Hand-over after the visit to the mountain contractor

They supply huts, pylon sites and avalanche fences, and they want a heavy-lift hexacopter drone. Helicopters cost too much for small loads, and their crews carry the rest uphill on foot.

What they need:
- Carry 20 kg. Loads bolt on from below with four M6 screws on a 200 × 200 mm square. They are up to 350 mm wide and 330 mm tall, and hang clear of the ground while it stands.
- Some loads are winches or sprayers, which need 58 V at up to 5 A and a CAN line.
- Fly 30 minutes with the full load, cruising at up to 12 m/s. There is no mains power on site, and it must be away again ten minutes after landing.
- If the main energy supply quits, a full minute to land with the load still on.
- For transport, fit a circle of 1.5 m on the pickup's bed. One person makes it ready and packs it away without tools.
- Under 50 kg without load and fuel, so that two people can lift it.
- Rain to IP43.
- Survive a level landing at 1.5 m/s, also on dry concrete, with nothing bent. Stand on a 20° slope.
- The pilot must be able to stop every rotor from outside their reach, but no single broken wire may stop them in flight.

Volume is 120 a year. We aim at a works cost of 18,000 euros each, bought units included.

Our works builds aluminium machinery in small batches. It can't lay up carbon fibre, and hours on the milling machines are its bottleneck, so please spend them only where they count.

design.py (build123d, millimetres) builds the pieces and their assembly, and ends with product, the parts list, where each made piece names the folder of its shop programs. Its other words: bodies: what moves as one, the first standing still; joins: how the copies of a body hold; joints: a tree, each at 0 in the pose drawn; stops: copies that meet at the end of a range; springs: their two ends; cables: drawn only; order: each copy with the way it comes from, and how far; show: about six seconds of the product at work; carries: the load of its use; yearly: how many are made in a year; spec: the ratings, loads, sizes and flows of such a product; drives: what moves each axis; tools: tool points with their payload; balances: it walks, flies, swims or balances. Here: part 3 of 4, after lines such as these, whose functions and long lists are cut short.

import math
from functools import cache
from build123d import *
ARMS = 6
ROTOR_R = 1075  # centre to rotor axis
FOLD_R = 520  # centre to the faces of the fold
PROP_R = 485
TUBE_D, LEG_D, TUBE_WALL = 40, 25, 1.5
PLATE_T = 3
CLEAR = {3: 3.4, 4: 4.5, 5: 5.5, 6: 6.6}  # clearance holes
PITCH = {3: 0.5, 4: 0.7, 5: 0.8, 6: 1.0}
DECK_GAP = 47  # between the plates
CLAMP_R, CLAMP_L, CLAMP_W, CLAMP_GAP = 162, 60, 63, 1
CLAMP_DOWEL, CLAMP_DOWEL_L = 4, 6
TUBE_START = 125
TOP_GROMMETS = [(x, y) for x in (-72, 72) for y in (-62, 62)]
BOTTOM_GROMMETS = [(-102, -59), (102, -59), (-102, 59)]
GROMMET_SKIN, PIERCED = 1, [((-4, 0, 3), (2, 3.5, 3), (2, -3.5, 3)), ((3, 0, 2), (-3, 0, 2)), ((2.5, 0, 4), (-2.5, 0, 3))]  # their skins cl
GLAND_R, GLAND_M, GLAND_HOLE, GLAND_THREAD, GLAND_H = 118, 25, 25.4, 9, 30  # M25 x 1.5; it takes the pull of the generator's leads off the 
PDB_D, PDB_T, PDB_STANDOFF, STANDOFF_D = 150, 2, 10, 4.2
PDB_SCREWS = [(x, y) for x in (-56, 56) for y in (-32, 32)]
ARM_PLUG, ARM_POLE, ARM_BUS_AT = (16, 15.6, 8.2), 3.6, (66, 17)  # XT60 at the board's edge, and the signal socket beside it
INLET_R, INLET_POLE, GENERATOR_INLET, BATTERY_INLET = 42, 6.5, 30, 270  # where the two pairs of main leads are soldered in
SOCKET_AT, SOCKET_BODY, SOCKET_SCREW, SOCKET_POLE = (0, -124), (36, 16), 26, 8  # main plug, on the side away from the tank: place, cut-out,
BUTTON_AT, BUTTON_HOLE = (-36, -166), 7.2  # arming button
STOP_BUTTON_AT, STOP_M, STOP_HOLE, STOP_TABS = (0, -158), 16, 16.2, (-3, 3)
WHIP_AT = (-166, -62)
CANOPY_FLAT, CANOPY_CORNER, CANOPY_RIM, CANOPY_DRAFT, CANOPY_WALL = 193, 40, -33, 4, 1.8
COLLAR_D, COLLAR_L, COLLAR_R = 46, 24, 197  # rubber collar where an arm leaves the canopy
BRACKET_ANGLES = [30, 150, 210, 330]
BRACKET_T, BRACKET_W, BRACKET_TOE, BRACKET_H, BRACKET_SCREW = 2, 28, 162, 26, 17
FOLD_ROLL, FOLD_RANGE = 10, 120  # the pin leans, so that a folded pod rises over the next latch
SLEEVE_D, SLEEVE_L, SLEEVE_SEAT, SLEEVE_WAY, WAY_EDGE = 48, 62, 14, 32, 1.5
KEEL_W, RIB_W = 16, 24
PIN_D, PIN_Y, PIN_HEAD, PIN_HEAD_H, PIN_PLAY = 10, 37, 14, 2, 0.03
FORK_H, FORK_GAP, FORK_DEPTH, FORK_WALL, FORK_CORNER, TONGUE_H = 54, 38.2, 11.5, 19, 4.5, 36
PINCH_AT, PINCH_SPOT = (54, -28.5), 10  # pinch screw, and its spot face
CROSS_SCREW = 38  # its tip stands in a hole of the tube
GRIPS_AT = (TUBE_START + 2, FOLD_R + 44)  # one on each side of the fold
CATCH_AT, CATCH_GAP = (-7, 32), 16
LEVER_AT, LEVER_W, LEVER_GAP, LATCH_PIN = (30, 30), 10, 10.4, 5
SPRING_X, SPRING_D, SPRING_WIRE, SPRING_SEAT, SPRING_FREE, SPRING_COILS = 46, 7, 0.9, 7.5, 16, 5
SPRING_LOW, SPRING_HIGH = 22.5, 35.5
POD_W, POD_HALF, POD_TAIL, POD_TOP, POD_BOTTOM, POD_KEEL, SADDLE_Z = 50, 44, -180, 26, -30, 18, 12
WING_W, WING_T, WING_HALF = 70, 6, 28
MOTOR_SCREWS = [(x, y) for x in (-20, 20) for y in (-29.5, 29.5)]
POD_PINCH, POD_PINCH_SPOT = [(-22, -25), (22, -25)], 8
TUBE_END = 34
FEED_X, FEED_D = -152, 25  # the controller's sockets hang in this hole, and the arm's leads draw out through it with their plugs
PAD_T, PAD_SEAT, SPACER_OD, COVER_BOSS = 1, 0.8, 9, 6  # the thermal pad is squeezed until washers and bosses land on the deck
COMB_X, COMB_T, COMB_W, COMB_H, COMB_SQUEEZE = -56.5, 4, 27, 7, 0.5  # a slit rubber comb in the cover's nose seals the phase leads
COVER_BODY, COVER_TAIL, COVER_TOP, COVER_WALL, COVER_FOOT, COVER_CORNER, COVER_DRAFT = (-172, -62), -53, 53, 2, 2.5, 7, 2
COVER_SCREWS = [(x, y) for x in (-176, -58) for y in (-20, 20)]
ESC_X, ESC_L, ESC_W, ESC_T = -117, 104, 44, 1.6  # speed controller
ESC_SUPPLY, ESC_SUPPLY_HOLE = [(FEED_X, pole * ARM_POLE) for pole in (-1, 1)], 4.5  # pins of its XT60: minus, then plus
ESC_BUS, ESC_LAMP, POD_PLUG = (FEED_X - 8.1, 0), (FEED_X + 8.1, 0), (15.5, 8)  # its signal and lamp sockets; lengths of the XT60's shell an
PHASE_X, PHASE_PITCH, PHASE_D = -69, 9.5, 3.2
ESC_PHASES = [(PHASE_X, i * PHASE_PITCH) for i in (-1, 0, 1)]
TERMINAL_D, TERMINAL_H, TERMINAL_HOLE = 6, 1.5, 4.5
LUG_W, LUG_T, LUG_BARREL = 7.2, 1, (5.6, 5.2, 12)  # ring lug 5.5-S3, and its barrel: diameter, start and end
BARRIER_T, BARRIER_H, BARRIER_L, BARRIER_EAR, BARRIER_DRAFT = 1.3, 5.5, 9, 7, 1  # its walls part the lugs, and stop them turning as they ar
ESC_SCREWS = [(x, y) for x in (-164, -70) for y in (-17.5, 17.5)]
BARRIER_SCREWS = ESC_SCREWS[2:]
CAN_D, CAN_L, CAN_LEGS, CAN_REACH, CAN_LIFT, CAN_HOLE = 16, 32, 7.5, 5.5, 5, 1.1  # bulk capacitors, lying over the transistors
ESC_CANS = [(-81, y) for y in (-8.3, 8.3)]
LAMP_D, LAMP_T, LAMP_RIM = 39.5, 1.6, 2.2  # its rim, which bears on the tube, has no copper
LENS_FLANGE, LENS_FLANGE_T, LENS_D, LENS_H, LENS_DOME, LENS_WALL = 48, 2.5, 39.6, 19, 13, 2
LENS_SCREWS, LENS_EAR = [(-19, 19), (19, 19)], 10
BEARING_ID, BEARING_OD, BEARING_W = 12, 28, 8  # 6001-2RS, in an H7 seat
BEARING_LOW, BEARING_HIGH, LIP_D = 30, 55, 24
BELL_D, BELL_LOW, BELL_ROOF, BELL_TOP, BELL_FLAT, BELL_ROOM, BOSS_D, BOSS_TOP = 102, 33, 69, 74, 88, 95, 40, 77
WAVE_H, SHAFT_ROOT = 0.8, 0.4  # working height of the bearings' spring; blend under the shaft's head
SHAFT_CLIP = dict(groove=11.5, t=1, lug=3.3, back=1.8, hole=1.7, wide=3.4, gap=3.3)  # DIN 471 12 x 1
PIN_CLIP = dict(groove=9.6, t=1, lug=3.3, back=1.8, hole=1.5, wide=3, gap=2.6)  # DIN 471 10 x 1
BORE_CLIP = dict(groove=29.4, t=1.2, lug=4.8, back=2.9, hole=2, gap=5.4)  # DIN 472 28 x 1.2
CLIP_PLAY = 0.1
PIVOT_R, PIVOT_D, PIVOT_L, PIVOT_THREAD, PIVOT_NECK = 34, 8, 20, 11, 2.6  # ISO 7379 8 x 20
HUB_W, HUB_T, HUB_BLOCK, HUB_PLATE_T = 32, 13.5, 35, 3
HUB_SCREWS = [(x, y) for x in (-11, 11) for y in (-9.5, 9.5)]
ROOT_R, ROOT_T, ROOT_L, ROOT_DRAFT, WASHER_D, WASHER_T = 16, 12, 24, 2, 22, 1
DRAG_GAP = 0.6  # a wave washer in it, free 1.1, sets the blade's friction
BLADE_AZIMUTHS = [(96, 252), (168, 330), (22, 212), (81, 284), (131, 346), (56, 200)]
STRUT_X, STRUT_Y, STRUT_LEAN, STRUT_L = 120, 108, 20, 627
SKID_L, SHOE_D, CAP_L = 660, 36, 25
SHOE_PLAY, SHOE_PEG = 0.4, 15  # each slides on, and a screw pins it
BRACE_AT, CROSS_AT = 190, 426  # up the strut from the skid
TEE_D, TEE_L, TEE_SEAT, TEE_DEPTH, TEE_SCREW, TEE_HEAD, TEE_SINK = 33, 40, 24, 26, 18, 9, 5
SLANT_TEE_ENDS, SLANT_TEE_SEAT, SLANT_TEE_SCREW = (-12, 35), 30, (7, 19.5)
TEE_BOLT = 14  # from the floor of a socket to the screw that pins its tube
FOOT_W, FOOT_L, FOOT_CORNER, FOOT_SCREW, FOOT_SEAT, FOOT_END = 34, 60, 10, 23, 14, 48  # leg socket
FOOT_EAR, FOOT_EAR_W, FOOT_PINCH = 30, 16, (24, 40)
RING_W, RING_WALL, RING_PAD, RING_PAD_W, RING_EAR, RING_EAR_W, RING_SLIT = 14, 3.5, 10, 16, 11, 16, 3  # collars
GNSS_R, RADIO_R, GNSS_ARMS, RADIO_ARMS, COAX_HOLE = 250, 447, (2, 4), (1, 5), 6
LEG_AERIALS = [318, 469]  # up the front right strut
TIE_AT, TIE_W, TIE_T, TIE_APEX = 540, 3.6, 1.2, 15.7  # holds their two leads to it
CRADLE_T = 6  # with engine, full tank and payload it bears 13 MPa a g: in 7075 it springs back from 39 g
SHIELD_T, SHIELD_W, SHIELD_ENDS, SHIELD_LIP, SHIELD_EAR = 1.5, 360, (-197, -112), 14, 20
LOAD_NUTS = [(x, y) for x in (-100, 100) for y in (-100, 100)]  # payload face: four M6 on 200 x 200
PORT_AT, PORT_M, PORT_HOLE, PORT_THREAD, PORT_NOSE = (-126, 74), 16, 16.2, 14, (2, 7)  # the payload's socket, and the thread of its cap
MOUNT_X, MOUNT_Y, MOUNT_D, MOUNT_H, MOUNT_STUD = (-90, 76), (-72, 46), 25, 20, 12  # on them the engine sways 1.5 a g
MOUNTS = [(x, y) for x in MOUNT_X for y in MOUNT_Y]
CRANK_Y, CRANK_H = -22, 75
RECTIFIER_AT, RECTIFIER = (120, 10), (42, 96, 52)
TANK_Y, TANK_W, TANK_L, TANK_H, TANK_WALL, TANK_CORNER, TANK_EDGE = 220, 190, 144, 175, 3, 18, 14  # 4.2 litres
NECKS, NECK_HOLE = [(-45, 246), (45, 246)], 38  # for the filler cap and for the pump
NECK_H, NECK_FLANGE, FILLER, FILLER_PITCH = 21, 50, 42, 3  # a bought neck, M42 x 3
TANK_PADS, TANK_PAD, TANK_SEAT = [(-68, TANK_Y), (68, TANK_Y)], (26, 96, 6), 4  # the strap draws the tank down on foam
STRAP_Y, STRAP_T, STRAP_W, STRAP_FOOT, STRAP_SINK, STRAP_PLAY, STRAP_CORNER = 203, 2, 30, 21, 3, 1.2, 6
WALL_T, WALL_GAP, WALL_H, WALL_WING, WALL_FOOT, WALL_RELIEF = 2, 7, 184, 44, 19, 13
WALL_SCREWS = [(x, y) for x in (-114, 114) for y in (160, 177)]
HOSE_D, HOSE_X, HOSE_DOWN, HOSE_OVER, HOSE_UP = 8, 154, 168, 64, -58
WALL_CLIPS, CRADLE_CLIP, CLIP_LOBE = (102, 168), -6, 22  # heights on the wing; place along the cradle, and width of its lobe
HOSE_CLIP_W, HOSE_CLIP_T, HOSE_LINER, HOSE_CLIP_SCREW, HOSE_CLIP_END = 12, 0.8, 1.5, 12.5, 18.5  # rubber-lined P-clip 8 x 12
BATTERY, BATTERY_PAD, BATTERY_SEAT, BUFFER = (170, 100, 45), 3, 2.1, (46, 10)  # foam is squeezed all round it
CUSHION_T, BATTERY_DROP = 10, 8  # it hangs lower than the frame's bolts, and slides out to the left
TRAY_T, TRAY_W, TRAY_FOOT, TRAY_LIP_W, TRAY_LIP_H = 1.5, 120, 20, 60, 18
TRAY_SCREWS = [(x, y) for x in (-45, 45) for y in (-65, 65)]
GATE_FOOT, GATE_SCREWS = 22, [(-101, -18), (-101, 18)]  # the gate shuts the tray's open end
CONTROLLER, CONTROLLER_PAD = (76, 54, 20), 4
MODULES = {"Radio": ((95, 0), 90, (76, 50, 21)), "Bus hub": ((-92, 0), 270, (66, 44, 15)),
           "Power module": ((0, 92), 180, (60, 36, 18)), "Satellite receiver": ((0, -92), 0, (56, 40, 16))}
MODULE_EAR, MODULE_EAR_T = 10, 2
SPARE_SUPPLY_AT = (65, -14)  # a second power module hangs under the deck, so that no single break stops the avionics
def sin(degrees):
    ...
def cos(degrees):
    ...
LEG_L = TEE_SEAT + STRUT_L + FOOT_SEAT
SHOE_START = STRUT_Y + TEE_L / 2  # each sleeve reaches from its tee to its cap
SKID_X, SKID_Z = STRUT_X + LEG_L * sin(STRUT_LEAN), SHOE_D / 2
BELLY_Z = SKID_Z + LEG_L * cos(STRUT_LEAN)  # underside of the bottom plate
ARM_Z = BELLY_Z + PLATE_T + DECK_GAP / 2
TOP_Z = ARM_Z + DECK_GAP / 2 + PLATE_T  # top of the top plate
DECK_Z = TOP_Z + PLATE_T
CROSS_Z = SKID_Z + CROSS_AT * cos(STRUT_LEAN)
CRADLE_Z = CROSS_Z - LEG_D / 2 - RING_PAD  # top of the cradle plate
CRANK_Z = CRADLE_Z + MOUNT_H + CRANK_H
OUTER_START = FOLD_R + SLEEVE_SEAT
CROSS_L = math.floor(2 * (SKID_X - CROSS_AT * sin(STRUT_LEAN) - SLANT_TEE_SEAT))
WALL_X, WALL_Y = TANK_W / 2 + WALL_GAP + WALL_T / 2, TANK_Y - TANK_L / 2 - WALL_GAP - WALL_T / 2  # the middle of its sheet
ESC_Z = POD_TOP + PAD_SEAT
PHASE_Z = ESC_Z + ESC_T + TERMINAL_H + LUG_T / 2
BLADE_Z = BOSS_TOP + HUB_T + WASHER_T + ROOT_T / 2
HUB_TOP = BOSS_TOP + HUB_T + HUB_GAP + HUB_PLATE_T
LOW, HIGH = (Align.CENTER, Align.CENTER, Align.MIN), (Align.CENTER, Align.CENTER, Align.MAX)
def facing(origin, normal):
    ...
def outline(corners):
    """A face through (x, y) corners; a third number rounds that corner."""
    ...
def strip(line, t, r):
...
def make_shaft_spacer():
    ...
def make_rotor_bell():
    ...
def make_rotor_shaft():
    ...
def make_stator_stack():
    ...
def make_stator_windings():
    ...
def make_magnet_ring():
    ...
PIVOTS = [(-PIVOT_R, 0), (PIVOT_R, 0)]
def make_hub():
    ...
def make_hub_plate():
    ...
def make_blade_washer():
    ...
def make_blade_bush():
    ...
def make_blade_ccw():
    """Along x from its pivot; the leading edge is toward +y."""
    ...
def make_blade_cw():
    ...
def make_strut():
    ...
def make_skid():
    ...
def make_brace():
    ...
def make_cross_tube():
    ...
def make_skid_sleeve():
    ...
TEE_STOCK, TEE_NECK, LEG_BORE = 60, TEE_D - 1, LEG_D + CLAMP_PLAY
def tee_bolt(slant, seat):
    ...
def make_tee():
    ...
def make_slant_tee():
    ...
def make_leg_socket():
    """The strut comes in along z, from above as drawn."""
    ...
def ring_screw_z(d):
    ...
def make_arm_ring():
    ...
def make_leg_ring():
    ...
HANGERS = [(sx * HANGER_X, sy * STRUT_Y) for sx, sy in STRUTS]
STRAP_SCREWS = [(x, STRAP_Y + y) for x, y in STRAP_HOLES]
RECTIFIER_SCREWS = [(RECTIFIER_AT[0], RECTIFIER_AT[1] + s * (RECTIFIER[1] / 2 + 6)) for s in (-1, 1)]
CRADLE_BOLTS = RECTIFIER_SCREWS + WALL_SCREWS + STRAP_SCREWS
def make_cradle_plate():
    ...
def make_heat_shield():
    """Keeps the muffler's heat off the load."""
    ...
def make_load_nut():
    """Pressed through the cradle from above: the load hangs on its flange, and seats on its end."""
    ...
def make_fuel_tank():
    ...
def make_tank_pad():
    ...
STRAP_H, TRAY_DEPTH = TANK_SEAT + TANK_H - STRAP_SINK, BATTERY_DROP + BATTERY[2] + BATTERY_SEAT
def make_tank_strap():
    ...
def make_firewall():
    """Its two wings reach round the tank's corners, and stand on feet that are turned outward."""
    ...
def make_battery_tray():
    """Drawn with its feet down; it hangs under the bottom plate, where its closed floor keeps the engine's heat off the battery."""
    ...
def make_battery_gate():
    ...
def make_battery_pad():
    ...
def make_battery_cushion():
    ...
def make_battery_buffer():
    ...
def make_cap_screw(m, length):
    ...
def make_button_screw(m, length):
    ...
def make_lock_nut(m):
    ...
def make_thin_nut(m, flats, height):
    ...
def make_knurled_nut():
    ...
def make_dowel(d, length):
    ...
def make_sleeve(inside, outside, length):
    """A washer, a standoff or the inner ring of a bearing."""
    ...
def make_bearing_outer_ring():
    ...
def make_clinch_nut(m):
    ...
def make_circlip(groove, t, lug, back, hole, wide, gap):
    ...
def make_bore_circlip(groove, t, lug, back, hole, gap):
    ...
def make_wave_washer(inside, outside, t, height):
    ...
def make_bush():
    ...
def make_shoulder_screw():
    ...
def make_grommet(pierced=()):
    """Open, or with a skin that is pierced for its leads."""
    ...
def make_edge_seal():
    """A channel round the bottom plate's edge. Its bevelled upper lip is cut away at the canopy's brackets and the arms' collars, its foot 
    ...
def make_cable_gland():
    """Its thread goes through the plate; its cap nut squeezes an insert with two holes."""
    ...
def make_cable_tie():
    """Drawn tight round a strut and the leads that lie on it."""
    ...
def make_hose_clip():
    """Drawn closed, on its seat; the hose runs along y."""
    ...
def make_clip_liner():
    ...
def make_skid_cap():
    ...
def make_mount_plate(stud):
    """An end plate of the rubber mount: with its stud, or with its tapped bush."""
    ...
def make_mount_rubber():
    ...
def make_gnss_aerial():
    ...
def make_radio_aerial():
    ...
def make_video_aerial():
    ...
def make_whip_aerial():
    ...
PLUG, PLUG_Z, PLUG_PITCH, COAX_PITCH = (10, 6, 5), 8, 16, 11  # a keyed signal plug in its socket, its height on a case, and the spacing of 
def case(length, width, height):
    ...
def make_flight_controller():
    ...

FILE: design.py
@cache
def make_module(name):
    """A cased unit with two ears, plugs along its inner side, and round sockets at its ends."""
    length, width, height = MODULES[name][2]
    with BuildPart() as unit:
        case(length, width, height)
        with BuildSketch():
            SlotCenterToCenter(length + 2 * MODULE_EAR, 9)
        extrude(amount=MODULE_EAR_T)
        holes([(s * (length / 2 + MODULE_EAR), 0) for s in (-1, 1)], CLEAR[3], MODULE_EAR_T, MODULE_EAR_T)
        with Locations(*[(x, width / 2, PLUG_Z) for x in (-PLUG_PITCH, 0, PLUG_PITCH)]):
            Box(PLUG[0], 2 * PLUG[1], PLUG[2])
        with Locations(*[Pos(0, y, PLUG_Z) * Rot(0, 90, 0) for y in (-COAX_PITCH, 0, COAX_PITCH)]):
            Cylinder(3, length + 2 * PLUG[1])
        if name == "Radio":  # its fan
            bore(Pos(0, 0, height), 38, 7)
            with Locations((0, 0, height - 7)):
                Cylinder(7, 6, align=LOW)
                with PolarLocations(12, 7):
                    with Locations(Pos(0, 0, 3) * Rot(55, 0, 0)):
                        Box(12, 0.8, 7)
        else:
            with Locations(*[(x, 0, height) for x in range(-18, 19, 6)]):
                Box(2.5, width - 12, 2, mode=Mode.SUBTRACT)
    return unit.part


@cache
def make_main_socket():
    with BuildPart() as socket:
        with BuildSketch():
            SlotCenterToCenter(2 * SOCKET_SCREW, SOCKET_BODY[1] + 3)
        extrude(amount=3)
        Box(*SOCKET_BODY, 14, align=HIGH)
        with Locations((0, 0, 3)):
            Box(*[side - 3 for side in SOCKET_BODY], 11, align=HIGH, mode=Mode.SUBTRACT)
        holes([(-SOCKET_SCREW, 0), (SOCKET_SCREW, 0)], CLEAR[3], 3, 3)
    return socket.part


@cache
def make_main_plug():
    with BuildPart() as plug:
        with Locations((0, 0, 3)):
            Box(*[side - 3 for side in SOCKET_BODY], 11, align=HIGH)
            Box(*SOCKET_BODY, 14, align=LOW)
    return plug.part


@cache
def make_arming_button():
    with BuildPart() as button:
        turn([(0, -14), (4.75, -14), (4.75, -PLATE_T), (3.5, -PLATE_T), (3.5, 4), (2, 4), (2, 8), (0, 8)])
        with Locations((-2.5, 0, -14), (2.5, 0, -14)):
            Box(1, 0.6, 5, align=HIGH)
    return button.part


@cache
def make_stop_button():
    """Its mushroom stays in until it is turned."""
    with BuildPart() as button:
        turn([(0, -27), (7.5, -27), (7.5, -12), (STOP_M / 2, -12), (STOP_M / 2, 0), (10, 0), (10, 4), (6, 4), (6, 8), (12, 8), (12, 13, 2), (0, 15)])
        with Locations(*[(x, y, -27) for x in (-4, 4) for y in STOP_TABS]):
            Box(2.8, 0.6, 6, align=HIGH)
    return button.part


@cache
def make_payload_socket():
    """Its four contacts are sleeves, sunk in the insulator."""
    flange, nose = PORT_NOSE
    with BuildPart() as socket:
        turn([(0, -PORT_THREAD), (PORT_M / 2, -PORT_THREAD), (PORT_M / 2, 0), (9.5, 0), (9.5, flange), (PORT_M / 2, flange), (PORT_M / 2, nose), (6.2, nose), (6.2, -3), (5.4, -3), (5.4, nose), (0, nose)])
        holes([p for a in (0, 90, 180, 270) for p in turned_by(a, [(3.4, 0)])], 1.7, nose, 9)
    return socket.part


@cache
def make_payload_cap():
    flange, nose = PORT_NOSE
    with BuildPart() as cap:
        turn([(PORT_M / 2, flange + 1), (9.5, flange + 1), (9.5, nose + 2, 1), (0, nose + 2), (0, nose), (PORT_M / 2, nose)])
    return cap.part


@cache
def make_phase_terminal():
    with BuildPart() as terminal:
        turn([(1.5, -3), ((TERMINAL_HOLE - 0.2) / 2, -3), ((TERMINAL_HOLE - 0.2) / 2, 0), (TERMINAL_D / 2, 0), (TERMINAL_D / 2, TERMINAL_H), (1.5, TERMINAL_H)])
    return terminal.part


@cache
def make_phase_lug():
    barrel, start, end = LUG_BARREL
    with BuildPart() as lug:
        Cylinder(LUG_W / 2, LUG_T)
        Box(start + 1, barrel - 1, LUG_T, align=(Align.MIN, Align.CENTER, Align.CENTER))
        rod(barrel, start, end)
        rod(PHASE_D, start + 1, end, mode=Mode.SUBTRACT)
        Cylinder(1.6, LUG_T, mode=Mode.SUBTRACT)
    return lug.part


@cache
def make_bulk_capacitor():
    """Lying along -x from its end, with its legs bent down through the board."""
    z = CAN_LIFT + CAN_D / 2
    with BuildPart() as can:
        rod(CAN_D, -CAN_L, 0, 0, z)
        fillet(can.edges().filter_by(GeomType.CIRCLE), 1)
        for y in (-CAN_LEGS / 2, CAN_LEGS / 2):
            rod(0.8, 0, CAN_REACH, y, z)
            with Locations((CAN_REACH, y, -ESC_T - 1)):
                Cylinder(0.5, z + ESC_T + 1.6, align=LOW)
    return can.part


def keyed(inset):
    """The section of an XT60 plug, with two bevelled corners at its minus pole."""
    y, z = ARM_PLUG[1] / 2 - inset, ARM_PLUG[2] - inset
    return Plane.YZ * outline([(y, inset), (2.5 - y, inset), (-y, inset + 2.5), (-y, z - 2.5), (2.5 - y, z), (y, z)])


@cache
def make_arm_socket():
    with BuildPart() as socket:
        Box(10, *ARM_PLUG[1:], align=(Align.MAX, Align.CENTER, Align.MIN))
        extrude(keyed(0.9), 7.5)
        with Locations(*ARM_PINS):
            Cylinder(1.2, PDB_T + 1, align=HIGH)
    return socket.part


@cache
def make_arm_plug():
    with BuildPart() as plug:
        extrude(keyed(0), ARM_PLUG[0])
        extrude(keyed(0.9), 7.5, mode=Mode.SUBTRACT)
    return plug.part


@cache
def make_pod_socket():
    """Along x, from the board that it stands on."""
    with BuildPart() as socket:
        extrude(keyed(0), POD_PLUG[0])
        extrude(Pos(POD_PLUG[0], 0, 0) * keyed(0.9), -7.5, mode=Mode.SUBTRACT)
        for _, y in ESC_SUPPLY:
            rod(ESC_SUPPLY_HOLE - 0.2, -ESC_T - 1, 0, y, ARM_PLUG[2] / 2)
    return socket.part


@cache
def make_pod_plug():
    with BuildPart() as plug:
        extrude(keyed(0), POD_PLUG[1])
        extrude(keyed(0.9), -7.5)
    return plug.part


@cache
def make_battery():
    with BuildPart() as battery:
        Box(*BATTERY, align=HIGH)
        fillet(battery.edges(), 4)
    return battery.part


@cache
def make_rectifier():
    width, length, height = RECTIFIER
    with BuildPart() as unit:
        case(*RECTIFIER)
        with BuildSketch():
            SlotCenterToCenter(length + 12, 12, rotation=90)
        extrude(amount=3)
        holes([(0, s * (length / 2 + 6)) for s in (-1, 1)], CLEAR[4], 3, 3)
        with Locations(*[(width / 2, y, height / 2) for y in range(-36, 37, 8)]):
            Box(12, 4, height, mode=Mode.SUBTRACT)
    return unit.part


@cache
def make_filler_neck():
    """Its spigot centres it in the tank's hole, and its flange is spun into the wall."""
    spigot, inside = NECK_HOLE / 2 - 0.2, NECK_HOLE / 2 - 3
    with BuildPart() as neck:
        turn([(inside, -TANK_WALL), (spigot, -TANK_WALL), (spigot, 0), (NECK_FLANGE / 2, 0), (NECK_FLANGE / 2, 3), (FILLER / 2, 3), (FILLER / 2, NECK_H), (inside, NECK_H)])
    return neck.part


@cache
def make_fuel_cap():
    with BuildPart() as cap:
        turn([(FILLER / 2, -14), (NECK_FLANGE / 2, -14), (NECK_FLANGE / 2, 4, 2), (4, 4), (3, 8), (0, 8), (0, 0), (FILLER / 2, 0)])
        with PolarLocations(NECK_FLANGE / 2 + 1.8, 12):
            Cylinder(3, 30, mode=Mode.SUBTRACT)
    return cap.part


PUMP_OUT, PUMP_BARB, PUMP_PLUG = 10, 26, (0, -15, 12)  # above the neck: height and reach of its outlet, and the top of its plug


@cache
def make_fuel_pickup():
    """Pump, strainer and level probe hang from a cap; the valve in its steel elbow opens only to the pump's pressure."""
    end = TANK_WALL + 5 - TANK_H - NECK_H
    with BuildPart() as pickup:
        turn([(0, end), (15, end, 2), (15, end + 70, 2), (6, end + 70), (6, 0), (FILLER / 2, 0), (FILLER / 2, -14), (NECK_FLANGE / 2, -14), (NECK_FLANGE / 2, 4, 2),
              (6, 4), (6, PUMP_OUT + 5, 1), (0, PUMP_OUT + 5)])
        rod(5, 0, PUMP_BARB, 0, PUMP_OUT)
        with Locations((0, -11)):
            Cylinder(3, -end - 60, align=HIGH)
        with Locations(PUMP_PLUG[:2]):
            Box(*PLUG[:2], PUMP_PLUG[2], align=LOW)
        bore(Pos(0, 0, PUMP_OUT + 2), 3.2, PUMP_OUT + 2 - end)
        rod(3, 0, PUMP_BARB, 0, PUMP_OUT, Mode.SUBTRACT)
    return pickup.part


# The generator: x along its crankshaft. It is an opposed twin of 52 bore and 40 stroke, 170 cc
CASE_D, CASE_ENDS, CRANK_D = 96, (-68, 88), 18
DRUM_D, DRUM_ENDS = 130, (-138, -76)
BARREL_X, REAR_BARREL_X, BARREL_D, BARREL_BASE, BARREL_FOOT, FIN, FINS = 52, 40, 62, 68, -58, (90, 74), [-66 - 8 * k for k in range(8)]
THROTTLE_AT, INLET_X, MUFFLER_AT, MUFFLER_D, MUFFLER_L = (-78, -24), 122, (-136, -66), 50, 292
TAILPIPE = (32, 29, 74)  # outer and inner diameter, and length: it ends to the left of the leg
EXHAUST_Y, EXHAUST_Z, MANIFOLD_X, MANIFOLD_T, MANIFOLD_DIP = (-112, -88), -39, (26, 66), 11, [(28, -12), (52, 0)]  # a flat manifold joins both exhaust ports, under the crankcase
PAD_D, PAD_H, CHEEKS, CHEEK_T = 22, 16, (-58, 76), 10  # the feet, and the webs that carry them
SHROUD_Y, BLOWER_D = (-112, -60), 60
SHROUD_BOSSES = (-52, -22)  # on the crankcase, for the rear shroud
# Each cylinder's shroud: its outline, its duct, and the place of its blower
FRONT_SHROUD = ([(104, -7), (150, -7), (150, 16, 8), (34, 86, 20), (-66, 86, 14), (-66, -36, 8), (3, -36), (3, 40), (104, 40, 16)],
                [(5, -33), (5, 38), (88, 38), (88, 49), (32, 83, 18), (-63, 83, 11), (-63, -33, 5)], (-31, 38))
REAR_SHROUD = ([(80, 40), (80, 52, 6), (24, 80, 20), (-74, 80, 14), (-74, -36, 8), (-9, -36), (-9, 40)],
               [(-7, -33), (-7, 38), (76, 38), (76, 50), (23, 77, 18), (-71, 77, 11), (-71, -33, 5)], (-40, 42))
ALONG_X = Rot(0, 90, 0)


def rod(d, x0, x1, y=0, z=0, mode=Mode.ADD):
    with Locations(Pos(x0, y, z) * ALONG_X):
        Cylinder(d / 2, x1 - x0, align=LOW, mode=mode)


def block(x, y, z):
    with Locations((x[0], y[0], z[0])):
        Box(x[1] - x[0], y[1] - y[0], z[1] - z[0], align=(Align.MIN,) * 3)


@cache
def make_crankcase():
    with BuildPart() as crankcase:
        rod(CASE_D, *CASE_ENDS)
        chamfer(crankcase.edges().filter_by(GeomType.CIRCLE), 3)
        half = BARREL_BASE / 2
        for x, reach in ((BARREL_X, (BARREL_FOOT, 0)), (REAR_BARREL_X, (0, -BARREL_FOOT))):
            block((x - half, x + half), reach, (-half, half))
        block((-62, 14), (-60, 12), (30, 80))  # ignition and injection controller
        with Locations(*[facing((x, -SHROUD_Y[1], 0), (0, 1, 0)) for x in SHROUD_BOSSES]):
            Cylinder(7, 20, align=HIGH)
        front, rear = (y - CRANK_Y for y in MOUNT_Y)
        low, high = 3 - CRANK_H, PAD_H - CRANK_H - 1
        with BuildSketch(*[Plane.YZ.offset(x) for x in CHEEKS]):
            add(outline([(front, low), (rear, low), (rear, high), (30, -30), (-30, -30), (front, high)]))
        extrude(amount=CHEEK_T / 2, both=True)
        for y in (front, rear):
            block((MOUNT_X[0], CHEEKS[0] + CHEEK_T / 2), (y - CHEEK_T / 2, y + CHEEK_T / 2), (low, high))
        feet = [facing((x, y - CRANK_Y, -CRANK_H), (0, 0, -1)) for x, y in MOUNTS]
        with Locations(feet):
            Cylinder(PAD_D / 2, PAD_H, align=HIGH)
        bore(feet, 6, MOUNT_STUD + 2)
        rod(CRANK_D, CASE_ENDS[0], CASE_ENDS[1] - 20, mode=Mode.SUBTRACT)
    return crankcase.part


@cache
def make_engine_cylinder():
    with BuildPart() as barrel:
        with BuildSketch(Plane.XZ.offset(-BARREL_FOOT)):
            with Locations((BARREL_X, 0)):
                Circle(BARREL_D / 2)
        extrude(amount=BARREL_FOOT - FINS[-1] + 6)
        with BuildSketch(*[Plane.XZ.offset(-y) for y in FINS]):
            with Locations((BARREL_X, 0)):
                RectangleRounded(*FIN, 22)
        extrude(amount=2.5)
        with BuildSketch(Plane.XZ.offset(-FINS[-1])):  # fins of the head
            with Locations((BARREL_X, 0)):
                with PolarLocations(23, 12):
                    Rectangle(20, 2.5)
                RegularPolygon(9, 6)
        extrude(amount=16)
        block((BARREL_X - 14, BARREL_X + 14), EXHAUST_Y, (EXHAUST_Z, 0))  # exhaust port
    return barrel.part


@cache
def make_throttle_body():
    y, z = THROTTLE_AT
    with BuildPart() as throttle:
        rod(34, 100, 152, y, z)
        chamfer(throttle.edges().filter_by(GeomType.CIRCLE), 3)
        block((100, INLET_X), (y, -20), (z - 12, z + 12))
        block((CASE_ENDS[1], 110), (-42, -20), (z - 12, z + 12))
    return throttle.part


def shroud(outside, way, blower, side):
    """Its blower draws from the front (side 1) or the rear (-1), and drives the air through the cylinder's fins from their left side and from above."""
    outer, inner = (side * y for y in SHROUD_Y)
    middle, half = Plane.XZ.offset(-(outer + inner) / 2), abs(outer - inner) / 2
    with BuildPart() as hood:
        extrude(middle * outline(outside), half, both=True)
        extrude(middle * outline(way), half - 3, both=True, mode=Mode.SUBTRACT)
        intake = facing((blower[0], outer, blower[1]), (0, -side, 0))
        bore(intake, BLOWER_D, 3)
        with Locations(intake):
            Cylinder(11, 2 * half, align=HIGH)
            with PolarLocations(19, 9):
                with Locations(Pos(0, 0, -12) * Rot(50, 0, 0)):
                    Box(19, 1.2, 18)
            with PolarLocations(BLOWER_D / 3, 6):
                Box(BLOWER_D / 2.5, 2, 2, align=HIGH)
    return hood.part


@cache
def make_air_shroud():
    return shroud(*FRONT_SHROUD, 1)


@cache
def make_rear_shroud():
    return shroud(*REAR_SHROUD, -1)


@cache
def make_muffler():
    y, z = MUFFLER_AT
    with BuildPart() as muffler:
        rod(MUFFLER_D, -MUFFLER_L / 2, MUFFLER_L / 2, y, z)
        fillet(muffler.edges().filter_by(GeomType.CIRCLE), 8)
        line = [(y, 0), *[(-along, dip) for along, dip in MANIFOLD_DIP[::-1]], *MANIFOLD_DIP, (-EXHAUST_Y[0], 0)]
        extrude(Plane.YZ.offset(MANIFOLD_X[0]) * Pos(0, EXHAUST_Z - MANIFOLD_T / 2) * strip(line, MANIFOLD_T, MANIFOLD_T), MANIFOLD_X[1] - MANIFOLD_X[0])
        outer, inner, length = TAILPIPE
        rod(outer, -MUFFLER_L / 2 - length, 0, y, z)
        rod(inner, -MUFFLER_L / 2 - length, -MUFFLER_L / 2, y, z, Mode.SUBTRACT)
        rod(10, 0, MUFFLER_L / 2 + 5, y, z - 11)  # plug of the drain
    return muffler.part


@cache
def make_alternator_rotor():
    with BuildPart() as rotor:
        rod(DRUM_D, *DRUM_ENDS)
        chamfer(rotor.edges().filter_by(GeomType.CIRCLE).sort_by(Axis.X)[0], 3)
        rod(DRUM_D - 10, DRUM_ENDS[0] + 5, DRUM_ENDS[1], mode=Mode.SUBTRACT)
        with BuildSketch(Plane.YZ.offset(DRUM_ENDS[0])):
            with PolarLocations(0, 12):
                add(sector(24, 56, 10, 2))
        extrude(amount=5, mode=Mode.SUBTRACT)
        rod(32, DRUM_ENDS[0] - 3, DRUM_ENDS[0] + 30)
        rod(CRANK_D - 0.1, DRUM_ENDS[0], CASE_ENDS[1] - 21)  # the crankshaft
    return rotor.part


@cache
def make_alternator_stator():
    with BuildPart() as stator:
        with BuildSketch(Plane.YZ.offset(DRUM_ENDS[0] + 12)):
            Circle(34)
            with PolarLocations(45, 18):
                Rectangle(27, 10)
        extrude(amount=48)
        rod(50, DRUM_ENDS[0] + 12, CASE_ENDS[0])
        rod(36, DRUM_ENDS[0], CASE_ENDS[0], mode=Mode.SUBTRACT)
    return stator.part


# ---------------------------------------------------------------- where the pieces stand
UP, DOWN, FLIP = (0, 0, 1), (0, 0, -1), Rot(180, 0, 0)
TO_MINUS_Y = Rot(90, 0, 0)  # turns a piece's z that way
ARM_FRAMES = [Pos(0, 0, ARM_Z) * Rot(0, 0, a) for a in ARM_ANGLES]
FOLDS = [arm * Pos(FOLD_R, 0, 0) * Rot(FOLD_ROLL, 0, 0) for arm in ARM_FRAMES]
PODS = [arm * Pos(ROTOR_R, 0, 0) for arm in ARM_FRAMES]
LENSES = [pod * Plane((POD_HALF, 0, 0), x_dir=(0, 1, 0), z_dir=(1, 0, 0)).location for pod in PODS]
GRIPS = [arm * Plane.YZ.offset(r).location for arm in ARM_FRAMES for r in GRIPS_AT]
BOLTS = [fold * Pos(0, PIN_Y, 0) * ALONG_X for fold in FOLDS]
POD_SOCKET = Pos(FEED_X - ARM_PLUG[2] / 2, 0, ESC_Z) * ALONG_X
CLAMPS = [arm * Pos(CLAMP_R, 0, 0) for arm in ARM_FRAMES]
ROTOR_TURN = [(a + b - 180) / 2 - arm for (a, b), arm in zip(BLADE_AZIMUTHS, ARM_ANGLES)]  # of each hub, from its arm
SWEEPS = [[s * (180 - b + a) / 2 * PROP_R / (PROP_R - PIVOT_R) for s in (1, -1)] for a, b in BLADE_AZIMUTHS]  # of each blade, from straight
ROTORS = [pod * Rot(0, 0, angle) for pod, angle in zip(PODS, ROTOR_TURN)]
BLADES = [[rotor * Rot(0, 0, 180 * i) * Pos(PIVOT_R, 0, BLADE_Z) * Rot(0, 0, sweep[i]) for i in (0, 1)] for rotor, sweep in zip(ROTORS, SWEEPS)]
RINGS = [ARM_FRAMES[k] * Pos(r, 0, 0) for arms, r in ((GNSS_ARMS, GNSS_R), (RADIO_ARMS, RADIO_R)) for k in arms]
PLAIN_ARMS = [k for k in range(ARMS) if k not in GNSS_ARMS + RADIO_ARMS]
LEGS = [Plane((sx * SKID_X, sy * STRUT_Y, SKID_Z), x_dir=(sx * cos(STRUT_LEAN), 0, sin(STRUT_LEAN)), z_dir=(-sx * sin(STRUT_LEAN), 0, cos(STRUT_LEAN))).location for sx, sy in STRUTS]
FEET = [leg * Pos(0, 0, LEG_L) * FLIP for leg in LEGS]
BRACE_TEES = [leg * Pos(0, 0, BRACE_AT) * (TO_MINUS_Y if sx * sy > 0 else Rot(0, 0, 180) * TO_MINUS_Y) for leg, (sx, sy) in zip(LEGS, STRUTS)]
TEES = LEGS + BRACE_TEES
SLANT_TEES = [leg * Pos(0, 0, CROSS_AT) * Rot(0, 0, -90) * TO_MINUS_Y for leg in LEGS]
TEE_BOLTS = [*[tee * Pos(0, *tee_bolt(0, TEE_SEAT)) * ALONG_X for tee in TEES], *[tee * Pos(0, *tee_bolt(STRUT_LEAN, SLANT_TEE_SEAT)) * ALONG_X for tee in SLANT_TEES]]
PEGS = [*[tee * Pos(TEE_D / 2, 0, 0) * ALONG_X for tee in TEES + SLANT_TEES], *[foot * Pos(0, -TEE_D / 2, FOOT_SEAT + TEE_BOLT) * TO_MINUS_Y for foot in FEET]]
SKIDS = [Plane((sx * SKID_X, -SKID_L / 2, SKID_Z), x_dir=(0, 1, 0), z_dir=(sx * cos(STRUT_LEAN), 0, sin(STRUT_LEAN))).location for sx in (-1, 1)]
SHOES = [SKIDS[sx > 0] * Pos(SKID_L / 2, 0, 0) * Rot(0, 0, 90 - 90 * sy) * Pos(SHOE_START, 0, 0) for sx, sy in STRUTS]
SKID_ENDS = [Plane((sx * SKID_X, sy * SKID_L / 2, SKID_Z), x_dir=(1, 0, 0), z_dir=(0, sy, 0)).location for sx, sy in STRUTS]
LEG_RINGS = [Pos(x, y, CROSS_Z) * FLIP for x, y in HANGERS] + [LEGS[1] * Pos(0, 0, at) * Rot(0, 90, 0) for at in LEG_AERIALS]
ENGINE = Pos(0, CRANK_Y, CRANK_Z)
ON_CRADLE, TANK_AT = Pos(0, 0, CRADLE_Z), Pos(0, 0, CRADLE_Z + TANK_SEAT)
UNDER = Pos(0, 0, BELLY_Z)
ON_NECKS = [TANK_AT * Pos(x, y, TANK_H + NECK_H) for x, y in NECKS]
HOSE_CLIPS = [*[ON_CRADLE * Plane((WALL_X + WALL_T / 2, HOSE_DOWN, z), x_dir=(0, -1, 0), z_dir=(1, 0, 0)).location for z in WALL_CLIPS], ON_CRADLE * Pos(HOSE_X, CRADLE_CLIP)]
CLIP_BOLTS = [clip * Pos(HOSE_CLIP_SCREW, 0, 0) for clip in HOSE_CLIPS]
UNDER_CRADLE = CRADLE_Z - CRADLE_T
GLAND = UNDER * Rot(0, 0, GENERATOR_INLET) * Pos(GLAND_R, 0)
BUFFERS = [Pos(0, 0, BELLY_Z - TRAY_DEPTH + BUFFER[1] + 1) * Rot(0, 0, a) * Pos(x, BATTERY_PAD - BATTERY_SEAT - BATTERY[0 if a % 180 else 1] / 2, 0) * TO_MINUS_Y
           for a in (0, 90, 180, 270) for x in ([0] if a % 180 else [-TRAY_W / 4, TRAY_W / 4])]
ON_DECK = {name: Pos(x, y, DECK_Z) * Rot(0, 0, angle) for name, ((x, y), angle, _) in MODULES.items()}
UNDER_DECK = Pos(*SPARE_SUPPLY_AT, TOP_Z) * FLIP
FLOOR_Z, PDB_Z = BELLY_Z + PLATE_T, BELLY_Z + PDB_STANDOFF
ON_BOARD = Pos(0, 0, PDB_Z + PDB_T)
ARM_SOCKETS = [ON_BOARD * Rot(0, 0, a) * Pos(PDB_D / 2, 0, 0) for a in ARM_ANGLES]


def at(places, z, turn=Location()):
    return [Pos(x, y, z) * turn for x, y in places]


if __name__ == "__main__":
    assembly = Compound(children=[
        UNDER * make_bottom_plate(),  # Bottom plate-1
        Pos(0, 0, TOP_Z - PLATE_T) * make_top_plate(),  # Top plate-1
        Pos(0, 0, TOP_Z) * make_avionics_deck(),  # Avionics deck-1
        *[place * make_button_screw(3, 6) for place in at(DECK_SCREWS, DECK_Z)],  # Deck screw
        *[clamp * side * make_root_clamp() for clamp in CLAMPS for side in (FLIP, Location())],  # Root clamp
        *[clamp * Pos(0, 0, -DECK_GAP / 2) * make_dowel(CLAMP_DOWEL, CLAMP_DOWEL_L) for clamp in CLAMPS],  # Root dowel
        *[place * make_cap_screw(5, 60) for place in at(FRAME_BOLTS, TOP_Z)],  # Frame bolt
        *[place * make_lock_nut(5) for place in at(FRAME_BOLTS, BELLY_Z, FLIP)],  # Frame nut
        UNDER * make_edge_seal(),  # Edge seal-1
        *[place * make_grommet() for place in at(TOP_GROMMETS, DECK_Z)],  # Grommet
        Pos(*BOTTOM_GROMMETS[0], FLOOR_Z) * make_grommet(PIERCED[0]),  # Engine grommet-1
        Pos(*BOTTOM_GROMMETS[1], FLOOR_Z) * make_grommet(PIERCED[1]),  # Aerial grommet-1
        Pos(*BOTTOM_GROMMETS[2], FLOOR_Z) * make_grommet(PIERCED[2]),  # Payload grommet-1
        GLAND * FLIP * make_cable_gland(),  # Cable gland-1
        GLAND * Pos(0, 0, PLATE_T) * make_thin_nut(GLAND_M, 32, 6),  # Gland nut-1
        *[place * make_sleeve(3, STANDOFF_D, PDB_STANDOFF) for place in at(PDB_SCREWS, BELLY_Z)],  # Standoff
        Pos(0, 0, PDB_Z) * make_distribution_board(),  # Distribution board-1
        *[place * make_button_screw(3, 8) for place in at(PDB_SCREWS, PDB_Z + PDB_T)],  # Board screw
        *[place * make_arm_socket() for place in ARM_SOCKETS],  # Arm socket
        *[place * make_arm_plug() for place in ARM_SOCKETS],  # Arm plug
        Pos(*SOCKET_AT, BELLY_Z) * FLIP * make_main_socket(),  # Main socket-1
        Pos(*SOCKET_AT, BELLY_Z) * FLIP * make_main_plug(),  # Main plug-1
        *[place * make_cap_screw(3, 6) for place in at(SOCKET_SCREWS, BELLY_Z - 3, FLIP)],  # Socket screw
        Pos(*BUTTON_AT, BELLY_Z) * FLIP * make_arming_button(),  # Arming button-1
        Pos(*BUTTON_AT, BELLY_Z) * FLIP * make_thin_nut(7, 10, 2.5),  # Button nut-1
        Pos(*STOP_BUTTON_AT, BELLY_Z) * FLIP * make_stop_button(),  # Stop button-1
        Pos(*STOP_BUTTON_AT, FLOOR_Z) * make_thin_nut(STOP_M, 19, 3),  # Stop nut-1
        Pos(*WHIP_AT, BELLY_Z) * FLIP * make_whip_aerial(),  # Whip aerial-1
        Pos(*WHIP_AT, FLOOR_Z) * make_thin_nut(6, 10, 3),  # Whip nut-1
        Pos(0, 0, DECK_Z) * make_controller_pad(),  # Controller pad-1
        Pos(0, 0, DECK_Z + CONTROLLER_PAD) * make_flight_controller(),  # Flight controller-1
        ON_DECK["Radio"] * make_module("Radio"),  # Radio-1
        ON_DECK["Bus hub"] * make_module("Bus hub"),  # Bus hub-1
        ON_DECK["Power module"] * make_module("Power module"),  # Power module-1
        UNDER_DECK * make_module("Power module"),  # Power module-2
        ON_DECK["Satellite receiver"] * make_module("Satellite receiver"),  # Satellite receiver-1
        *[place * make_cap_screw(3, 5) for place in at(MODULE_SCREWS, DECK_Z + MODULE_EAR_T) + at(SPARE_SCREWS, TOP_Z - MODULE_EAR_T, FLIP)],  # Module screw
        *[Pos(0, 0, FLOOR_Z) * Rot(0, 0, a) * make_canopy_bracket() for a in BRACKET_ANGLES],  # Canopy bracket
        *[place * make_button_screw(3, 5) for place in at(BRACKET_SCREWS, FLOOR_Z + BRACKET_T)],  # Bracket screw
        *[Pos(0, 0, ARM_Z) * skirt_screw(a) * Pos(0, 0, -CANOPY_WALL - BRACKET_T) * FLIP * make_clinch_nut(4) for a in BRACKET_ANGLES],  # Canopy nut
        Pos(0, 0, ARM_Z) * make_canopy(),  # Canopy-1
        *[Pos(0, 0, ARM_Z) * skirt_screw(a) * make_button_screw(4, 8) for a in BRACKET_ANGLES],  # Canopy screw
        *[ARM_FRAMES[k] * Pos(TUBE_START, 0, 0) * make_inner_tube() for k in PLAIN_ARMS],  # Inner tube
        *[ARM_FRAMES[k] * Pos(TUBE_START, 0, 0) * make_gnss_tube() for k in GNSS_ARMS],  # GNSS tube
        *[ARM_FRAMES[k] * Pos(TUBE_START, 0, 0) * make_radio_tube() for k in RADIO_ARMS],  # Radio tube
        *[arm * Plane.YZ.offset(COLLAR_R).location * make_arm_collar() for arm in ARM_FRAMES],  # Arm collar
        *[place * make_arm_ring() for place in RINGS],  # Arm ring
        *[place * Pos(0, -RING_EAR_W / 2, ring_screw_z(TUBE_D)) * TO_MINUS_Y * make_cap_screw(4, 16) for place in RINGS],  # Arm ring screw
        *[place * Pos(0, 0, TUBE_D / 2 + RING_PAD) * make_gnss_aerial() for place in RINGS[:2]],  # GNSS aerial
        *[place * Pos(0, 0, TUBE_D / 2 + RING_PAD) * make_radio_aerial() for place in RINGS[2:]],  # Radio aerial
        *[fold * make_fold_fork() for fold in FOLDS],  # Fold fork
        *[fold * make_fold_tongue() for fold in FOLDS],  # Fold tongue
        *[fold * Pos(0, PIN_Y, 0) * side * Pos(0, 0, TONGUE_H / 2) * make_bush() for fold in FOLDS for side in (Location(), FLIP)],  # Fold bush
        *[fold * Pos(0, PIN_Y, FORK_H / 2) * make_fold_pin() for fold in FOLDS],  # Fold pin
        *[fold * Pos(0, PIN_Y, -FORK_H / 2 - CLIP_PLAY - PIN_CLIP["t"]) * Rot(0, 0, 180) * make_circlip(**PIN_CLIP) for fold in FOLDS],  # Pin circlip

        *[fold * Pos(s * PINCH_AT[0], -KEEL_W / 2, PINCH_AT[1]) * TO_MINUS_Y * make_cap_screw(5, 16) for fold in FOLDS for s in (-1, 1)],  # Fold screw
        *[fold * Pos(s * CROSS_SCREW, -SLEEVE_D / 2, 0) * TO_MINUS_Y * make_button_screw(4, 6) for fold in FOLDS for s in (-1, 1)],  # Cross screw
        *[fold * Pos(x, RIB_W / 2, z) * TO_MINUS_Y * make_dowel(LATCH_PIN, RIB_W) for fold in FOLDS for x, z in (CATCH_AT, LEVER_AT)],  # Latch pin
        *[fold * make_latch_lever() for fold in FOLDS],  # Latch lever
        *[fold * Pos(SPRING_X, 0, SPRING_LOW) * make_latch_spring() for fold in FOLDS],  # Latch spring
        *[place * make_lock_bolt() for place in BOLTS],  # Lock bolt
        *[place * Pos(0, 0, BOLT_FLOOR) * make_lock_spring() for place in BOLTS],  # Lock spring
        *[place * Pos(0, 0, -SLEEVE_L) * FLIP * make_knurled_nut() for place in BOLTS],  # Lock knob
        *[arm * Pos(OUTER_START, 0, 0) * make_outer_tube() for arm in ARM_FRAMES],  # Outer tube
        *[place * make_lead_grip() for place in GRIPS],  # Lead grip
        *[pod * make_pod_housing() for pod in PODS],  # Pod housing
        *[pod * Pos(x, -POD_KEEL / 2, z) * TO_MINUS_Y * make_cap_screw(4, 16) for pod in PODS for x, z in POD_PINCH],  # Pod screw
        *[pod * Pos(0, -POD_W / 2, 0) * TO_MINUS_Y * make_button_screw(4, 8) for pod in PODS],  # Pod cross screw
        *[pod * Pos(0, 0, POD_TOP) * make_thermal_pad() for pod in PODS],  # Thermal pad
        *[pod * place * make_sleeve(3.2, SPACER_OD, PAD_SEAT) for pod in PODS for place in at(ESC_SCREWS, POD_TOP)],  # Controller washer
        *[pod * Pos(ESC_X, 0, ESC_Z) * make_speed_controller() for pod in PODS],  # Speed controller
        *[pod * place * make_bulk_capacitor() for pod in PODS for place in at(ESC_CANS, ESC_Z + ESC_T)],  # Bulk capacitor
        *[pod * POD_SOCKET * make_pod_socket() for pod in PODS],  # Pod socket
        *[pod * POD_SOCKET * Pos(POD_PLUG[0], 0, 0) * make_pod_plug() for pod in PODS],  # Pod plug
        *[pod * place * make_phase_terminal() for pod in PODS for place in at(ESC_PHASES, ESC_Z + ESC_T)],  # Phase terminal
        *[pod * Pos(0, 0, ESC_Z + ESC_T) * make_phase_barrier() for pod in PODS],  # Phase barrier
        *[pod * place * make_phase_lug() for pod in PODS for place in at(ESC_PHASES, PHASE_Z)],  # Phase lug
        *[pod * place * make_button_screw(3, 5) for pod in PODS for place in at(ESC_PHASES, PHASE_Z + LUG_T / 2)],  # Terminal screw
        *[pod * place * make_button_screw(3, 8) for pod in PODS for place in at(ESC_SCREWS[:2], ESC_Z + ESC_T) + at(BARRIER_SCREWS, ESC_Z + ESC_T + BARRIER_T)],  # Controller screw
        *[pod * Pos(0, 0, ESC_Z) * make_controller_cover() for pod in PODS],  # Controller cover
        *[pod * Plane.YZ.offset(COMB_X).location * Pos(0, ESC_Z - COMB_SQUEEZE) * make_phase_comb() for pod in PODS],  # Phase comb
        *[pod * place * make_cap_screw(3, 10) for pod in PODS for place in at(COVER_SCREWS, ESC_Z + COVER_FOOT)],  # Cover screw
        *[lens * Pos(0, 0, TUBE_END - POD_HALF) * make_lamp_board() for lens in LENSES],  # Lamp board
        *[lens * Pos(0, 0, TUBE_END + LAMP_T - POD_HALF) * make_lens_gasket() for lens in LENSES],  # Lens gasket
        *[lens * make_lens() for lens in LENSES],  # Lens
        *[lens * place * make_button_screw(3, 8) for lens in LENSES for place in at(LENS_SCREWS, LENS_FLANGE_T)],  # Lens screw
        *[pod * make_stator_carrier() for pod in PODS],  # Stator carrier
        *[pod * place * make_cap_screw(4, 12) for pod in PODS for place in at(MOTOR_SCREWS, POD_TOP - WING_T, FLIP)],  # Motor screw
        *[pod * make_stator_stack() for pod in PODS],  # Stator stack
        *[pod * make_stator_windings() for pod in PODS],  # Stator windings
        *[pod * Pos(0, 0, z) * make_bearing_outer_ring() for pod in PODS for z in (BEARING_LOW, BEARING_HIGH)],  # Bearing outer ring
        *[pod * Pos(0, 0, z) * make_sleeve(BEARING_ID, 17.1, BEARING_W) for pod in PODS for z in (BEARING_LOW, BEARING_HIGH)],  # Bearing inner ring
        *[pod * Pos(0, 0, BEARING_LOW + BEARING_W) * make_bearing_spacer() for pod in PODS],  # Bearing spacer
        *[pod * Pos(0, 0, BEARING_LOW + BEARING_W) * make_shaft_spacer() for pod in PODS],  # Shaft spacer
        *[pod * Pos(0, 0, CLIP_Z) * make_bore_circlip(**BORE_CLIP) for pod in PODS],  # Bore circlip
        *[rotor * make_rotor_bell() for rotor in ROTORS],  # Rotor bell
        *[rotor * make_magnet_ring() for rotor in ROTORS],  # Magnet ring
        *[rotor * make_rotor_shaft() for rotor in ROTORS],  # Rotor shaft
        *[rotor * Pos(0, 0, CLIP_Z) * make_wave_washer(12.2, 18, 0.2, WAVE_H) for rotor in ROTORS],  # Wave washer
        *[rotor * Pos(0, 0, BEARING_LOW - SHAFT_CLIP["t"]) * make_circlip(**SHAFT_CLIP) for rotor in ROTORS],  # Shaft circlip
        *[rotor * Pos(0, 0, BOSS_TOP) * make_hub() for rotor in ROTORS],  # Hub
        *[rotor * Pos(0, 0, HUB_TOP - HUB_PLATE_T) * make_hub_plate() for rotor in ROTORS],  # Hub plate
        *[rotor * place * make_cap_screw(4, 40) for rotor in ROTORS for place in at(HUB_SCREWS, HUB_TOP)],  # Hub screw
        *[rotor * place * make_shoulder_screw() for rotor in ROTORS for place in at(PIVOTS, HUB_TOP - PIVOT_L)],  # Blade screw
        *[rotor * place * make_blade_washer() for rotor in ROTORS for z in (BOSS_TOP + HUB_T, BLADE_Z + ROOT_T / 2) for place in at(PIVOTS[::-1], z)],  # Blade washer
        *[rotor * place * make_wave_washer(8.2, 14, 0.15, DRAG_GAP) for rotor in ROTORS for place in at(PIVOTS[::-1], BLADE_Z + ROOT_T / 2 + WASHER_T)],  # Drag washer
        *[place * make_blade_cw() for pair in BLADES[0::2] for place in pair],  # Blade CW
        *[place * make_blade_ccw() for pair in BLADES[1::2] for place in pair],  # Blade CCW
        *[place * make_blade_bush() for pair in BLADES for place in pair],  # Blade bush
        *[foot * make_leg_socket() for foot in FEET],  # Leg socket
        *[place * make_cap_screw(6, 16) for place in at(LEG_SCREWS, FLOOR_Z)],  # Leg screw
        *[foot * Pos(FOOT_PINCH[0], -FOOT_EAR_W / 2, FOOT_PINCH[1]) * TO_MINUS_Y * make_cap_screw(5, 16) for foot in FEET],  # Leg pinch screw
        *[leg * Pos(0, 0, TEE_SEAT) * Rot(0, -90, 0) * make_strut() for leg in LEGS],  # Strut
        *[place * make_tee() for place in TEES],  # Tee
        *[place * Pos(TEE_D / 2 - TEE_SINK, 0, TEE_SCREW) * ALONG_X * make_cap_screw(5, 25) for place in TEES],  # Tee screw
        *[place * make_slant_tee() for place in SLANT_TEES],  # Slant tee
        *[place * Pos(TEE_D / 2 - TEE_SINK, *SLANT_TEE_SCREW) * ALONG_X * make_cap_screw(5, 25) for place in SLANT_TEES],  # Slant tee screw
        *[place * Pos(0, 0, TEE_NECK / 2) * make_button_screw(4, 40) for place in TEE_BOLTS],  # Tee bolt
        *[place * Pos(0, 0, -TEE_NECK / 2) * FLIP * make_lock_nut(4) for place in TEE_BOLTS],  # Tee nut
        *[place * make_button_screw(4, 6) for place in PEGS],  # Peg screw
        *[place * Pos(0, 0, TEE_SEAT) * Rot(0, -90, 0) * make_brace() for place in BRACE_TEES[:2]],  # Brace
        *[Pos(-CROSS_L / 2, y, CROSS_Z) * make_cross_tube() for y in (-STRUT_Y, STRUT_Y)],  # Cross tube
        *[place * make_skid() for place in SKIDS],  # Skid
        *[shoe * make_skid_sleeve() for shoe in SHOES],  # Skid sleeve
        *[shoe * Pos(SHOE_PEG, 0, SHOE_D / 2) * make_button_screw(4, 8) for shoe in SHOES],  # Skid screw
        *[end * make_skid_cap() for end in SKID_ENDS],  # Skid cap
        *[place * make_leg_ring() for place in LEG_RINGS],  # Leg ring
        *[place * Pos(0, -RING_EAR_W / 2, ring_screw_z(LEG_D)) * TO_MINUS_Y * make_cap_screw(4, 16) for place in LEG_RINGS],  # Leg ring screw
        *[place * Pos(0, 0, LEG_D / 2 + RING_PAD) * make_video_aerial() for place in LEG_RINGS[4:]],  # Video aerial
        LEGS[1] * Pos(0, 0, TIE_AT) * make_cable_tie(),  # Cable tie-1
        Pos(0, 0, UNDER_CRADLE) * make_cradle_plate(),  # Cradle plate-1
        Pos(0, 0, UNDER_CRADLE - SHIELD_T) * make_heat_shield(),  # Heat shield-1
        *[place * make_cap_screw(6, 16) for place in at(HANGERS[:2], UNDER_CRADLE - SHIELD_T, FLIP)],  # Shield screw
        *[place * make_cap_screw(6, 14) for place in at(HANGERS[2:], UNDER_CRADLE, FLIP)],  # Hanger screw
        *[place * make_load_nut() for place in at(LOAD_NUTS, CRADLE_Z)],  # Load nut
        Pos(*PORT_AT, UNDER_CRADLE) * FLIP * make_payload_socket(),  # Payload socket-1
        Pos(*PORT_AT, UNDER_CRADLE) * FLIP * make_payload_cap(),  # Payload cap-1
        Pos(*PORT_AT, CRADLE_Z) * make_thin_nut(PORT_M, 19, 3),  # Payload nut-1
        *[place * make_mount_plate(False) for place in at(MOUNTS, CRADLE_Z)],  # Mount foot
        *[place * make_mount_rubber() for place in at(MOUNTS, CRADLE_Z)],  # Mount rubber
        *[place * make_mount_plate(True) for place in at(MOUNTS, CRADLE_Z + MOUNT_H, FLIP)],  # Mount stud
        *[place * make_button_screw(6, 10) for place in at(MOUNTS, UNDER_CRADLE, FLIP)],  # Mount screw
        ENGINE * make_crankcase(),  # Crankcase-1
        ENGINE * make_engine_cylinder(),  # Engine cylinder-1
        ENGINE * Pos(BARREL_X + REAR_BARREL_X, 0) * Rot(0, 0, 180) * make_engine_cylinder(),  # Engine cylinder-2
        ENGINE * make_throttle_body(),  # Throttle body-1
        ENGINE * make_air_shroud(),  # Air shroud-1
        ENGINE * make_rear_shroud(),  # Rear shroud-1
        ENGINE * make_muffler(),  # Muffler-1
        ENGINE * make_alternator_stator(),  # Alternator stator-1
        ENGINE * make_alternator_rotor(),  # Alternator rotor-1
        Pos(*RECTIFIER_AT, CRADLE_Z) * make_rectifier(),  # Rectifier-1
        *[place * make_cap_screw(4, 16) for place in at(RECTIFIER_SCREWS, CRADLE_Z + 3)],  # Rectifier screw
        ON_CRADLE * make_firewall(),  # Firewall-1
        *[place * make_cap_screw(4, 16) for place in at(WALL_SCREWS, CRADLE_Z + WALL_T)],  # Firewall screw
        *[place * make_hose_clip() for place in HOSE_CLIPS],  # Hose clip
        *[place * make_clip_liner() for place in HOSE_CLIPS],  # Clip liner
        *[place * Pos(0, 0, -WALL_T) * FLIP * make_button_screw(5, 10) for place in CLIP_BOLTS[:-1]],  # Clip screw
        CLIP_BOLTS[-1] * Pos(0, 0, -CRADLE_T) * FLIP * make_button_screw(5, 16),  # Lobe screw-1
        *[place * Pos(0, 0, 2 * HOSE_CLIP_T) * make_lock_nut(5) for place in CLIP_BOLTS],  # Clip nut
        *[place * make_tank_pad() for place in at(TANK_PADS, CRADLE_Z)],  # Tank pad
        TANK_AT * make_fuel_tank(),  # Fuel tank-1
        *[neck * Pos(0, 0, -NECK_H) * make_filler_neck() for neck in ON_NECKS],  # Filler neck
        ON_NECKS[0] * make_fuel_cap(),  # Fuel cap-1
        ON_NECKS[1] * make_fuel_pickup(),  # Fuel pickup-1
        ON_CRADLE * Pos(0, STRAP_Y, 0) * make_tank_strap(),  # Tank strap-1
        *[place * make_cap_screw(4, 16) for place in at(STRAP_SCREWS, CRADLE_Z + STRAP_T)],  # Strap screw
        *[place * make_lock_nut(4) for place in at(CRADLE_BOLTS, UNDER_CRADLE, FLIP)],  # Cradle nut
        Pos(0, 0, BELLY_Z - TRAY_DEPTH) * make_battery_pad(),  # Battery pad-1
        UNDER * FLIP * make_battery_cushion(),  # Battery cushion-1
        *[place * make_battery_buffer() for place in BUFFERS],  # Battery buffer
        Pos(0, 0, BELLY_Z - BATTERY_DROP) * make_battery(),  # Battery-1
        UNDER * FLIP * make_battery_tray(),  # Battery tray-1
        UNDER * FLIP * make_battery_gate(),  # Battery gate-1
        *[place * make_clinch_nut(4) for place in at(TRAY_SCREWS + GATE_SCREWS, FLOOR_Z)],  # Tray nut
        *[place * make_cap_screw(4, 8) for place in at(TRAY_SCREWS + GATE_SCREWS, BELLY_Z - TRAY_T, FLIP)],  # Tray screw
    ])


# ---------------------------------------------------------------- the product
def spot(frame, x=0, y=0, z=0):
    return [round(v, 3) for v in (frame * Pos(x, y, z)).position]


def way(frame, x=0, y=0, z=0):
    return [round(v, 5) for v in (frame * Pos(x, y, z)).position - frame.position]


def one(name, k=0):
    return f"{name}-{k + 1}"


def some(name, count, k=0):
    """The k-th set of so many copies."""
    return [one(name, k * count + i) for i in range(count)]


def put(copies, toward=None, travel=30):
    copies = [copies] if isinstance(copies, str) else copies
    return {"put": copies, "from": list(toward), "travel": travel} if toward else {"put": copies}


def made(name, material, finish, **more):
    return {name: {"folder": name.lower().replace(" ", "_"), "material": material, "finish": finish, **more}}


def bought(name, what, finish="blackened steel", **more):
    return {name: {"bought": what, "finish": finish, **more}}


def thread(d, start, end, male=True, pitch=None):
    return {"male": male, "d": d, "pitch": pitch or PITCH[d], "from": list(start), "to": list(end)}


AL6061, AL7075, AL5052, BLACK = "aluminium 6061-T6", "aluminium 7075-T6", "aluminium 5052-H32", "#1d1f24 anodised"
TUBE_BLACK, PLASTIC, RUBBER = "#2b2d33 anodised", "black plastic", "black rubber"
GENERATOR = "generator set: 170 cc injected two-stroke opposed twin, petrol, with cooling blowers, exhaust out to the left and brushless starter-generator motor, 58 V 9.5 kW at 8000 rpm"
MOTOR = "frameless outrunner motor 9226, 36 slots 42 poles, 100 KV, 59 V 80 A"
MAIN_PLUG = "anti-spark panel plug and socket, keyed, 300 A"
MOUNT = "anti-vibration mount 25 x 20, chloroprene, M6 male and female"
HOSE_CLIP = "P-clip 8 mm, band 12 wide, rubber-lined steel, M5"
STUD = [thread(6, (0, 0, 0), (0, 0, -8))]
TRAY_NUTS, DECK_GROMMETS, FLOOR_GROMMETS = len(TRAY_SCREWS + GATE_SCREWS), some("Grommet", len(TOP_GROMMETS)), ["Engine grommet", "Aerial grommet", "Payload grommet"]
# Each screw without a lock nut goes in with medium threadlocker, which also seals its hole; it isn't listed under joins
# Only the lens and canopy screws go in dry, with a nylon patch on the thread, because liquid threadlocker cracks polycarbonate and ASA
SCREWS = {"ISO4762 M3x5": ["Module screw"], "ISO4762 M3x6": ["Socket screw"], "ISO4762 M3x10": ["Cover screw"], "ISO4762 M4x8": ["Tray screw"],
          "ISO4762 M4x12": ["Motor screw"], "ISO4762 M4x16": ["Arm ring screw", "Leg ring screw", "Pod screw", "Strap screw", "Rectifier screw", "Firewall screw"], "ISO4762 M4x40": ["Hub screw"],
          "ISO4762 M5x16": ["Fold screw", "Leg pinch screw"], "ISO4762 M5x25": ["Tee screw", "Slant tee screw"], "ISO4762 M5x60": ["Frame bolt"],
          "ISO4762 M6x14": ["Hanger screw"], "ISO4762 M6x16": ["Leg screw", "Shield screw"], "ISO7380 M3x5": ["Bracket screw", "Terminal screw"], "ISO7380 M3x6": ["Deck screw"],
          "ISO7380 M3x8": ["Board screw", "Controller screw", "Lens screw"], "ISO7380 M4x6": ["Cross screw", "Peg screw"], "ISO7380 M4x8": ["Canopy screw", "Pod cross screw", "Skid screw"],
          "ISO7380 M4x40": ["Tee bolt"], "ISO7380 M5x10": ["Clip screw"], "ISO7380 M5x16": ["Lobe screw"], "ISO7380 M6x10": ["Mount screw"],
          "ISO10511 M4": ["Cradle nut", "Tee nut"], "ISO7040 M5": ["Frame nut", "Clip nut"], "ISO4035 M6": ["Whip nut"]}
PIECES = [
    *[made(name, AL7075, BLACK) for name in ("Latch lever", "Hub", "Hub plate", "Cradle plate")],
    *[made(name, AL6061, BLACK) for name in ("Bottom plate", "Top plate", "Avionics deck")],
